**Kick-off: electrode guide for the small-hole EDM drill**

Our drilling machine erodes fine holes with a spinning brass tube electrode. Near the work the tube must be held on position, or the holes wander. Machine owners need a guide for this: a small wearing part, replaced whole. Plan for 20,000 a year. This project covers the 0.4 mm electrode.

**What it fits**
- A holding plate 10 mm thick with a sharp-edged through bore, 6 mm, ISO 286 H7. The electrode comes down through this bore.
- An M4 set screw in the plate, with a flat 2.5 mm point, 4.6 mm above the plate's lower face. Users tighten it to 1 Nm. The guide must still draw out afterwards.

**Reach and room**
- The working end stands 19 to 24 mm below the plate's lower face, and a replacement returns to the same height within 0.2 mm.
- The lowest 15 mm must enter a pocket 7 mm wide. The end face is at most 4 mm across.

**Guiding**
- Electrode play: 0.01 mm at most.
- Lean within the guide: 0.5 mm per metre at most.
- Electrode path within 0.01 mm of the axis of the guide's mounting diameter.
- A tube end arriving 1 mm off centre must thread through without snagging.

**Duty and environment**
- The tube turns at 100 to 1,000 rpm and slides both ways, with up to 1 N of side force. A jammed tube pushes or pulls with 10 N.
- The gap carries about 100 V open. The plate must stay out of the circuit, with at least 0.5 mm between the electrode and anything that conducts, the work aside.
- Deionised water, sparks and eroded debris are always present. Users must be able to rinse the inside at 2 bar with the guide in place and the electrode out.
- The working end must survive a 100 N sideways knock during setting up.

The designer's answer:

## What decides the hole's position

Three errors add up at the work: play round the tube, lean, and the offset of the guiding bore from the mounting diameter. The guide must also insulate a live tube from the plate.

The mechanical loads come from handling. An M4 screw at 1 Nm pushes with about 1 / (0.2 × 0.004) = 1,250 N. A knock puts 100 N on the far end. The tube itself gives only 1 N sideways, or 10 N along its axis if it jams.

## Two short lands, far apart

A single guiding bore with 0.008 mm of play must be 0.008 / 0.0005 = 16 mm long to keep lean within 0.5 mm per metre. That is 39 bore diameters to size and polish. A single short land is easy to make, but at 1.9 mm long it allows about 4 mm per metre.

I use two short lands, one at each end of a 30 mm guide. They are 1.9 and 1.7 mm long, and their outer edges are 26.9 mm apart. With 0.008 mm of play the lean is 0.008 / 26.9, or 0.3 mm per metre. The lower land ends 0.23 mm from the working face, so little tube hangs free above the work.

## Ceramic where the tube touches, steel elsewhere

A metal guide would join the circuit. An all-ceramic guide insulates, but a hard screw point would bear on a brittle shank that cannot yield under it. So the body is stainless steel 303, which machines freely and should stand deionised water once passivated, and each land sits in its own zirconia insert.

Between the inserts the tube crosses a passage in the steel. Air alone would insulate a straight tube there, but not a jammed one. Even held rigidly at both lands, the tube buckles over the 23 mm between them at about 9 N, and can then bow towards the steel. So a zirconia sleeve lines the upper 15 mm of the passage. Its 0.7 mm bore stops the bow, and its wall is 0.56 mm thick.

The sleeve ends just above the side hole, so it needs no hole of its own. Below it the passage is 1.8 mm across, which leaves 0.9 − 0.35 = 0.55 mm between the steel and a tube lying against the sleeve's bore. The last 8.1 mm to the tip land are too short to bow: even free to tilt at both ends, they hold about 9 / 4 × (23 / 8.1)² = 18 N.

## Getting the tube in

The entry insert's mouth is 3.4 mm across and catches a tube whose axis is 3.4 / 2 − 0.2 = 1.5 mm off. A 30 degree cone from there to the land would need 5.6 mm, more than the insert's whole 5 mm. A 90 degree cone therefore gathers the tube down to 1.4 mm, and a 30 degree cone steers it into the land.

The tip insert repeats this from a 1.9 mm mouth. That is 0.1 mm wider than the passage, so a tube sliding down the wall meets no step. The sleeve starts 0.3 mm past the entry land, where the tube is still centred and has about 0.1 mm to spare all round, so it needs no funnel. Each land opens into a 120 degree exit cone, 1.2 mm wide, which keeps its edge back from the face.

The bores are made at 0.407 mm. Pressing in should close them by about 0.001 mm, which leaves 0.006 mm of play.

## Holding the inserts on centre

Glue leaves a film that can sit unevenly, and it can reach the bores. A press fit centres without play. Both inserts grip on a 2.615 mm diameter in 2.6 mm H7 seats, and each stops on a shoulder that sets it flush.

A jammed tube can pull either insert away from its shoulder, so friction must hold it. The entry insert grips over 1.77 mm, or 14.5 mm² of seat. At a friction of 0.15, holding 10 N takes under 5 MPa of contact pressure. I estimate about 200 N of grip at the least interference, still to be tested.

The wide entry mouth raises a problem. A plain 4 mm insert pressed into the shank end would sit directly under a ground land with a 1 mm wall. That land has 0.005 mm left before it exceeds h6, a third of the 0.015 mm interference. So the wide head stands clear in a 4 mm recess, with 0.05 mm all round, and only the 2.6 mm spigot behind it grips, under the locking groove. The end land may still grow by an estimated 0.0035 mm at its inner edge, so I grind it to 5.996 mm at most.

The sleeve needs little grip, since only a rubbing tube and the rinse load it. It is 1.815 mm across and grips over its last 1.5 mm, where the passage is 1.8 mm H7. Above that the passage is 1.9 mm, so the sleeve slides in freely and stands clear of the steel under the screw. The entry insert, 0.1 mm away, keeps it from backing out.

## The shank, the screw and the height

Two lands of 5.995 mm locate the shank, each 1.6 mm long. Between them a groove 5.5 mm across takes the screw. Its floor is 3.9 mm wide for the 2.5 mm point and lies 0.25 mm below the lands, so screw marks should not stop the guide drawing out. If the screw loosens slightly, the groove's flank catches on it.

The screw stands midway between the lands and pushes both against the same side of the bore. Under it lies 1.45 mm of steel: 1,250 / (π × 2.5 × 1.45) = 110 MPa in shear. Bending between land centres 6 mm apart gives 1,875 Nmm, or 121 MPa.

A 7 mm flange meets the plate and sets the height. The relief above it, 5.6 mm across, keeps the flange's root radius out of the sharp bore edge and gives the grinding wheel room. Below the flange the barrel is 6 mm across, tapering over 5.6 mm to a 3.2 mm end.

## Rinsing

A 0.9 mm hole through one wall, 9 mm from the tip, leads into the passage. Its area of 0.64 mm² exceeds the 0.26 mm² of both bores together, so it does not throttle the rinse. It also vents the passage. Water for the entry bore goes up through the sleeve, whose 0.38 mm² exceeds that bore's 0.13 mm².

## Making 20,000 a year

The body is turned from 8 mm bar in two collet set-ups. The passage is drilled 1.7 mm from both ends, and the side hole is drilled next. From the shank end the passage is then opened to 1.9 mm as far as the sleeve's grip, and reamed to 1.8 mm from there on, which cuts away the burr. Each seat is bored in one pass with the 60 degree mouth at its end of the body. These mouths are the centres on which the lands are ground, so lands and seats share one axis. The body is tumbled before this grinding and passivated after it.

The inserts are pressed and sintered. Their cones narrow from each end towards the land, so the tooling withdraws along the axis. The bore is sized with diamond and polished, and then the outside is ground true to it. The sleeve is extruded, sintered, cut to length and ground outside. Nothing is bought in; the electrode, plate and screw belong to the machine.

## Assembly

Wash all four pieces. Stand the body on its shank end and press in the tip insert, funnel first, until it is flush. Support the body under the nose side of the flange and press in the sleeve with a stepped punch, which stops it 0.1 mm below the entry insert's shoulder. Then press in the entry insert, spigot first. Pass a 0.405 mm pin through both bores, check that a 0.408 mm pin enters neither, then gauge the lands, the run-out and the offset between the two bores. Scrap a guide whose bores lie more than 0.006 mm apart, or more than 0.005 mm if a 0.407 mm pin enters either.

## Check against the brief

- **Plate and screw:** met by size, with 5.995 mm lands for the H7 bore and 8.8 mm of shank in a 10 mm plate. Drawing out after 1 Nm, and the entry insert's bore under the screw's push, are to be tested.
- **Reach:** met, 30 − 8.8 = 21.2 mm against 19 to 24 mm. Repeat height within 0.2 mm is to be gauged.
- **Room:** met. The lowest 20 mm is at most 6 mm across for the 7 mm pocket, and the end is 3.2 mm of the 4 mm allowed.
- **Play:** met for a tube of exactly 0.400 mm, with 0.006 mm as sized; every bore is gauged to 0.005 to 0.008 mm, against 0.01 mm allowed. The tube's own tolerance must still be asked for: more than 0.002 mm under size could miss this limit, and any undersize could miss the lean limit.
- **Lean:** met for that same tube by gauging every guide before it is clamped; with the screw at 1 Nm, to be tested. Play alone allows 0.3 mm per metre. Bores 0.005 mm off to opposite sides would add 0.010 / 25, or 0.4 mm per metre, and miss the limit, so such guides are scrapped. At the two scrap limits the lean is 0.008 / 26.9 + 0.005 / 25 or 0.007 / 26.9 + 0.006 / 25, each 0.5 mm per metre. Bores 0.003 mm off are at most 0.006 mm apart and pass at the sized play. That leaves nothing for any shift of the entry bore under the screw, so a shift found in the test must come off both scrap limits. How many guides fail is to be found on a first batch, and may call for slower grinding.
- **Centring:** to be tested. I estimate the bores at 0.003 mm off as a rule and 0.005 mm at worst; half the play adds up to 0.004 mm.
- **Threading:** the 1 mm catch is met at 1.5 mm. Snag-free passage is to be tested with real tube ends.
- **Tube loads:** grip against 10 N, and wear at 1,000 rpm, are to be tested.
- **Insulation:** met at the drawn sizes against 0.5 mm, also in a 10 N jam. The sleeve's wall keeps a bowed tube 0.56 mm from the steel, and below the sleeve 0.55 mm remains. The 0.05 mm to spare must cover errors in the sleeve's bore, which is left as extruded, so its size and run-out need limits on the drawing.
- **Rinsing:** the path is open to both bores; flow at 2 bar is to be tested.
- **Knock:** to be tested. At the relief, 100 N × 21.8 mm gives 128 MPa. In the groove the knock adds about 73 MPa to the screw's 121. Both totals are below the steel's yield of about 240 MPa, but the corners see more, and the press fit's hoop stress has yet to be added.
- **Water, sparks and debris:** not shown. Corrosion of the passivated 303 and spark wear at the end face are to be tested; if the steel pits, the body needs a more resistant grade.
- **Volume:** 20,000 a year depends on cycle times and a scrap rate still to be worked out.

I accept four weak spots and leave a fifth, the debris gap, open. At full interference the seat's skin yields, since 0.015 / 2.6 is 0.6% strain, and 0.015 / 1.8 at the sleeve is 0.8%. The steel that grips the tip insert thins to about 0.3 mm near the end face, where it yields right through, so grip and knock must be tested at full interference. With the nose down, water below the side hole does not drain through it and must be blown out. Fine debris can settle in the 0.04 mm gap behind the sleeve, which the rinse hardly reaches; the gap must be sealed, or the buyer asked whether it may stay unrinsed. An h6 shank in the H7 bore can also have 6.012 − 5.992 = 0.020 mm of clearance, so the screw sets the guide up to 0.010 mm to one side, and setting up must allow for that.

design.py (build123d, millimetres) builds the pieces and their assembly, and ends with product, the parts list, where each made piece names the folder of its shop programs. Its other words: bodies: what moves as one, the first standing still; joins: how the copies of a body hold; order: each copy with the way it comes from, and how far; stands: false if it is held, hung or bolted down; mounted: what a wall, door or bench holds; part_of: the larger machine; yearly: how many are made in a year; spec: the ratings, loads, sizes and flows of such a product.

FILE: design.py
"""Electrode guide for a small-hole EDM drill: a stainless body with a zirconia insert pressed into each end
and a zirconia sleeve between them."""
from math import cos, radians, sin, tan

from build123d import *


# Body, from the shank end up
LENGTH = 30
HOLDER_D = 6  # bore of the machine's holding plate, ISO 286 H7
SHANK_D = HOLDER_D - 0.005  # two ground lands; they stay in ISO 286 h6 with the entry insert pressed in
END_CHAMFER = 0.4
GROOVE_D, GROOVE_FROM, GROOVE_TO = 5.5, 2, 6.4  # takes the holder's set screw
RELIEF_D, RELIEF_FROM = 5.6, 8  # lets the flange seat on a sharp-edged bore
FLANGE_D, FLANGE_FROM, FLANGE_TO = 7, 8.8, 9.5
BARREL_D = 6
NOSE_L, TIP_D, TIP_ROUND = 5.6, 3.2, 0.2
VENT_D, VENT_Z, VENT_ANGLE = 0.9, 21, 246  # vents the passage and lets it be rinsed
PASSAGE_D = 1.8  # H7: grips the sleeve's end, and keeps the live electrode clear of the steel below it
UPPER_D, UPPER_TO = 1.9, 18.5  # the passage's first part, clears the sleeve
DRILL_POINT = 118
CORNER_R = 0.2  # at the flange's roots

# Inserts and their seats
SEAT_D = 2.6  # at both ends, bored to H7
INSERT_D = SEAT_D + 0.015  # press fit, ground true to the bore: the seat centres it without play
TIP_INSERT_L, ENTRY_INSERT_L = 4, 5
HEAD_D, HEAD_L = 3.9, 2.2  # the entry insert's head
RECESS_D, RECESS_L = 4, 2.5  # clears the head, so that the fit does not swell the end land
CENTRE_WIDER, CENTRE_ANGLE = 0.15, 60  # mouth chamfers: lead-ins, and the centres for grinding the lands
LEAD_D, LEAD_L = 2.2, 0.6  # taper on the end that goes in first, clears the seat's corner
EDGE_BREAK = 0.05  # against chipping

# The sleeve that keeps a jammed, bowed electrode off the steel
SLEEVE_D, SLEEVE_BORE_D = PASSAGE_D + 0.015, 0.7  # press fit at its lower end only
SLEEVE_FROM, SLEEVE_TO = ENTRY_INSERT_L + 0.1, 20  # ends short of the side hole

# The electrode's way through an insert: mouth, funnel, guiding land, exit cone
ELECTRODE_D = 0.4
BORE_D = ELECTRODE_D + 0.007  # the press fit closes it by 0.001, to 0.005 to 0.008 of play
ENTRY_MOUTH_D, MOUTH_ANGLE = 3.4, 90
TIP_MOUTH_D = PASSAGE_D + 0.1  # no ledge faces the electrode
FUNNEL_D, FUNNEL_ANGLE = 1.4, 30
EXIT_D, EXIT_ANGLE = 1.2, 120

VENT_WAY = Vector(cos(radians(VENT_ANGLE)), sin(radians(VENT_ANGLE)), 0)
VENT_MOUTH = Vector(0, 0, VENT_Z) + VENT_WAY * BARREL_D / 2


def cone_length(wide, narrow, angle):
    """Length of a cone between two diameters, from its included angle."""
    return (wide - narrow) / 2 / tan(radians(angle / 2))


def radii(outline):
    """The points of a half section, from its diameters and heights."""
    return [(d / 2, z) for d, z in outline]


def corner(sketch, d, z):
    """The corner of a half section at that diameter and height."""
    return sketch.vertices().sort_by_distance((d / 2, z))[0]


def make_body():
    groove_flank = cone_length(SHANK_D, GROOVE_D, 90)
    relief_flank = cone_length(SHANK_D, RELIEF_D, 90)
    centre = cone_length(CENTRE_WIDER, 0, CENTRE_ANGLE)
    upper_step = cone_length(UPPER_D, PASSAGE_D, DRILL_POINT)
    tip_shoulder = LENGTH - TIP_INSERT_L
    outside = [
        (SHANK_D - 2 * END_CHAMFER, 0), (SHANK_D, END_CHAMFER), (SHANK_D, GROOVE_FROM),  # end land
        (GROOVE_D, GROOVE_FROM + groove_flank), (GROOVE_D, GROOVE_TO - groove_flank),  # groove
        (SHANK_D, GROOVE_TO), (SHANK_D, RELIEF_FROM),  # second land
        (RELIEF_D, RELIEF_FROM + relief_flank), (RELIEF_D, FLANGE_FROM),  # relief
        (FLANGE_D, FLANGE_FROM), (FLANGE_D, FLANGE_TO),  # flange
        (BARREL_D, FLANGE_TO), (BARREL_D, LENGTH - NOSE_L), (TIP_D, LENGTH),  # barrel and nose
    ]
    inside = [
        (SEAT_D + CENTRE_WIDER, LENGTH), (SEAT_D, LENGTH - centre), (SEAT_D, tip_shoulder),  # tip seat
        (PASSAGE_D, tip_shoulder), (PASSAGE_D, UPPER_TO),  # passage
        (UPPER_D, UPPER_TO - upper_step), (UPPER_D, ENTRY_INSERT_L),  # its upper part, round the sleeve
        (SEAT_D, ENTRY_INSERT_L), (SEAT_D, RECESS_L + centre), (SEAT_D + CENTRE_WIDER, RECESS_L),  # entry seat
        (RECESS_D, RECESS_L), (RECESS_D, centre), (RECESS_D + CENTRE_WIDER, 0),  # recess
    ]
    roots = [(RELIEF_D, FLANGE_FROM), (BARREL_D, FLANGE_TO),
             (SEAT_D, tip_shoulder), (SEAT_D, ENTRY_INSERT_L), (RECESS_D, RECESS_L)]
    with BuildPart() as body:
        with BuildSketch(Plane.XZ) as section:
            Polygon(*radii(outside + inside), align=None)
            fillet(corner(section, TIP_D, LENGTH), TIP_ROUND)
            fillet([corner(section, *root) for root in roots], CORNER_R)
        revolve(axis=Axis.Z)
        with Locations(Plane(VENT_MOUTH, z_dir=VENT_WAY)):
            Hole(VENT_D / 2, BARREL_D / 2)
    return body.part


def electrode_way(length, mouth_d, bore_d=BORE_D):
    """The inside of an insert that stands on its mouth, from the exit down."""
    funnel_from = cone_length(mouth_d, FUNNEL_D, MOUTH_ANGLE)
    land_from = funnel_from + cone_length(FUNNEL_D, bore_d, FUNNEL_ANGLE)
    land_to = length - cone_length(EXIT_D, bore_d, EXIT_ANGLE)
    return [(EXIT_D, length), (bore_d, land_to), (bore_d, land_from), (FUNNEL_D, funnel_from), (mouth_d, 0)]


def make_tip_insert():
    outside = [(LEAD_D, 0), (INSERT_D, LEAD_L), (INSERT_D, TIP_INSERT_L)]
    with BuildPart() as insert:
        with BuildSketch(Plane.XZ) as section:
            Polygon(*radii(outside + electrode_way(TIP_INSERT_L, TIP_MOUTH_D)), align=None)
            chamfer(corner(section, INSERT_D, TIP_INSERT_L), EDGE_BREAK)
        revolve(axis=Axis.Z)
    return insert.part


def make_sleeve():
    length = SLEEVE_TO - SLEEVE_FROM
    outline = [(SLEEVE_BORE_D, 0), (SLEEVE_D, 0), (SLEEVE_D, length), (SLEEVE_BORE_D, length)]
    with BuildPart() as sleeve:
        with BuildSketch(Plane.XZ) as section:
            Polygon(*radii(outline), align=None)
            chamfer([corner(section, *edge) for edge in outline], EDGE_BREAK)
        revolve(axis=Axis.Z)
    return sleeve.part


def make_entry_insert():
    head = [(HEAD_D, 0), (HEAD_D, HEAD_L)]
    spigot = [(INSERT_D, HEAD_L), (INSERT_D, ENTRY_INSERT_L - LEAD_L), (LEAD_D, ENTRY_INSERT_L)]
    with BuildPart() as insert:
        with BuildSketch(Plane.XZ) as section:
            Polygon(*radii(head + spigot + electrode_way(ENTRY_INSERT_L, ENTRY_MOUTH_D)), align=None)
            chamfer([corner(section, *edge) for edge in head], EDGE_BREAK)
            fillet(corner(section, INSERT_D, HEAD_L), CORNER_R)
        revolve(axis=Axis.Z)
    return insert.part


if __name__ == "__main__":
    assembly = Compound(children=[
        Location((0, 0, 0)) * make_body(),  # Body-1
        Location((0, 0, LENGTH - TIP_INSERT_L)) * make_tip_insert(),  # Tip insert-1
        Location((0, 0, SLEEVE_FROM)) * make_sleeve(),  # Sleeve-1
        Location((0, 0, 0)) * make_entry_insert(),  # Entry insert-1
    ])

product = {
    "name": "EDM drill electrode guide",
    "yearly": 20000,
    "part_of": "small-hole EDM drilling machine",
    "pieces": {
        "Body": {"folder": "body", "material": "stainless steel 303", "finish": "stainless steel"},
        "Tip insert": {"folder": "tip_insert", "material": "ceramic ZrO2", "finish": "white ceramic"},
        "Sleeve": {"folder": "sleeve", "material": "ceramic ZrO2", "finish": "white ceramic"},
        "Entry insert": {"folder": "entry_insert", "material": "ceramic ZrO2", "finish": "white ceramic"},
    },
    # Nothing moves: the electrode that spins and slides in the bores belongs to the machine.
    "bodies": {"guide": ["Body-1", "Tip insert-1", "Sleeve-1", "Entry insert-1"]},
    "joins": [["Tip insert-1", "Body-1", "press"], ["Sleeve-1", "Body-1", "press"],
              ["Entry insert-1", "Body-1", "press"]],
    "order": [
        {"put": ["Body-1"]},
        {"put": ["Tip insert-1"], "from": [0, 0, 1], "travel": TIP_INSERT_L + 2},
        {"put": ["Sleeve-1"], "from": [0, 0, -1], "travel": SLEEVE_TO + 2},
        {"put": ["Entry insert-1"], "from": [0, 0, -1], "travel": ENTRY_INSERT_L + 2},
    ],
    "stands": False,  # at work it hangs by its shank in the holding plate
    "mounted": ["Body-1"],  # held only at its two lands, its flange and the set screw
    "spec": {
        "size": [FLANGE_D, FLANGE_D, LENGTH],
        "grams": 5.6,
        "mates": [
            ["Body-1", f"guide shank {HOLDER_D} h6"],
            ["Entry insert-1", f"tube electrode {ELECTRODE_D}"],
            ["Tip insert-1", f"tube electrode {ELECTRODE_D}"],
        ],
        "loads": [
            {"on": "Body-1", "newtons": 1250, "way": [0, 1, 0],  # the holder's M4 set screw at 1 Nm
             "at": [0, -GROOVE_D / 2, (GROOVE_FROM + GROOVE_TO) / 2]},
            {"on": "Body-1", "newtons": 100, "way": [1, 0, 0], "at": [-TIP_D / 2, 0, LENGTH]},  # a knock on the nose
            {"on": "Tip insert-1", "newtons": 10, "way": [0, 0, 1]},  # a jammed electrode, fed
            {"on": "Entry insert-1", "newtons": 10, "way": [0, 0, -1]},  # and drawn back
        ],
        "flows": [  # rinsing with the electrode out: in at the side hole, out through the bores
            {"of": "water", "bar": 2, "in": VENT_MOUTH - VENT_WAY * 0.3, "out": [0, 0, z], "bore": ELECTRODE_D}
            for z in (0.1, LENGTH - 0.1)
        ],
    },
}
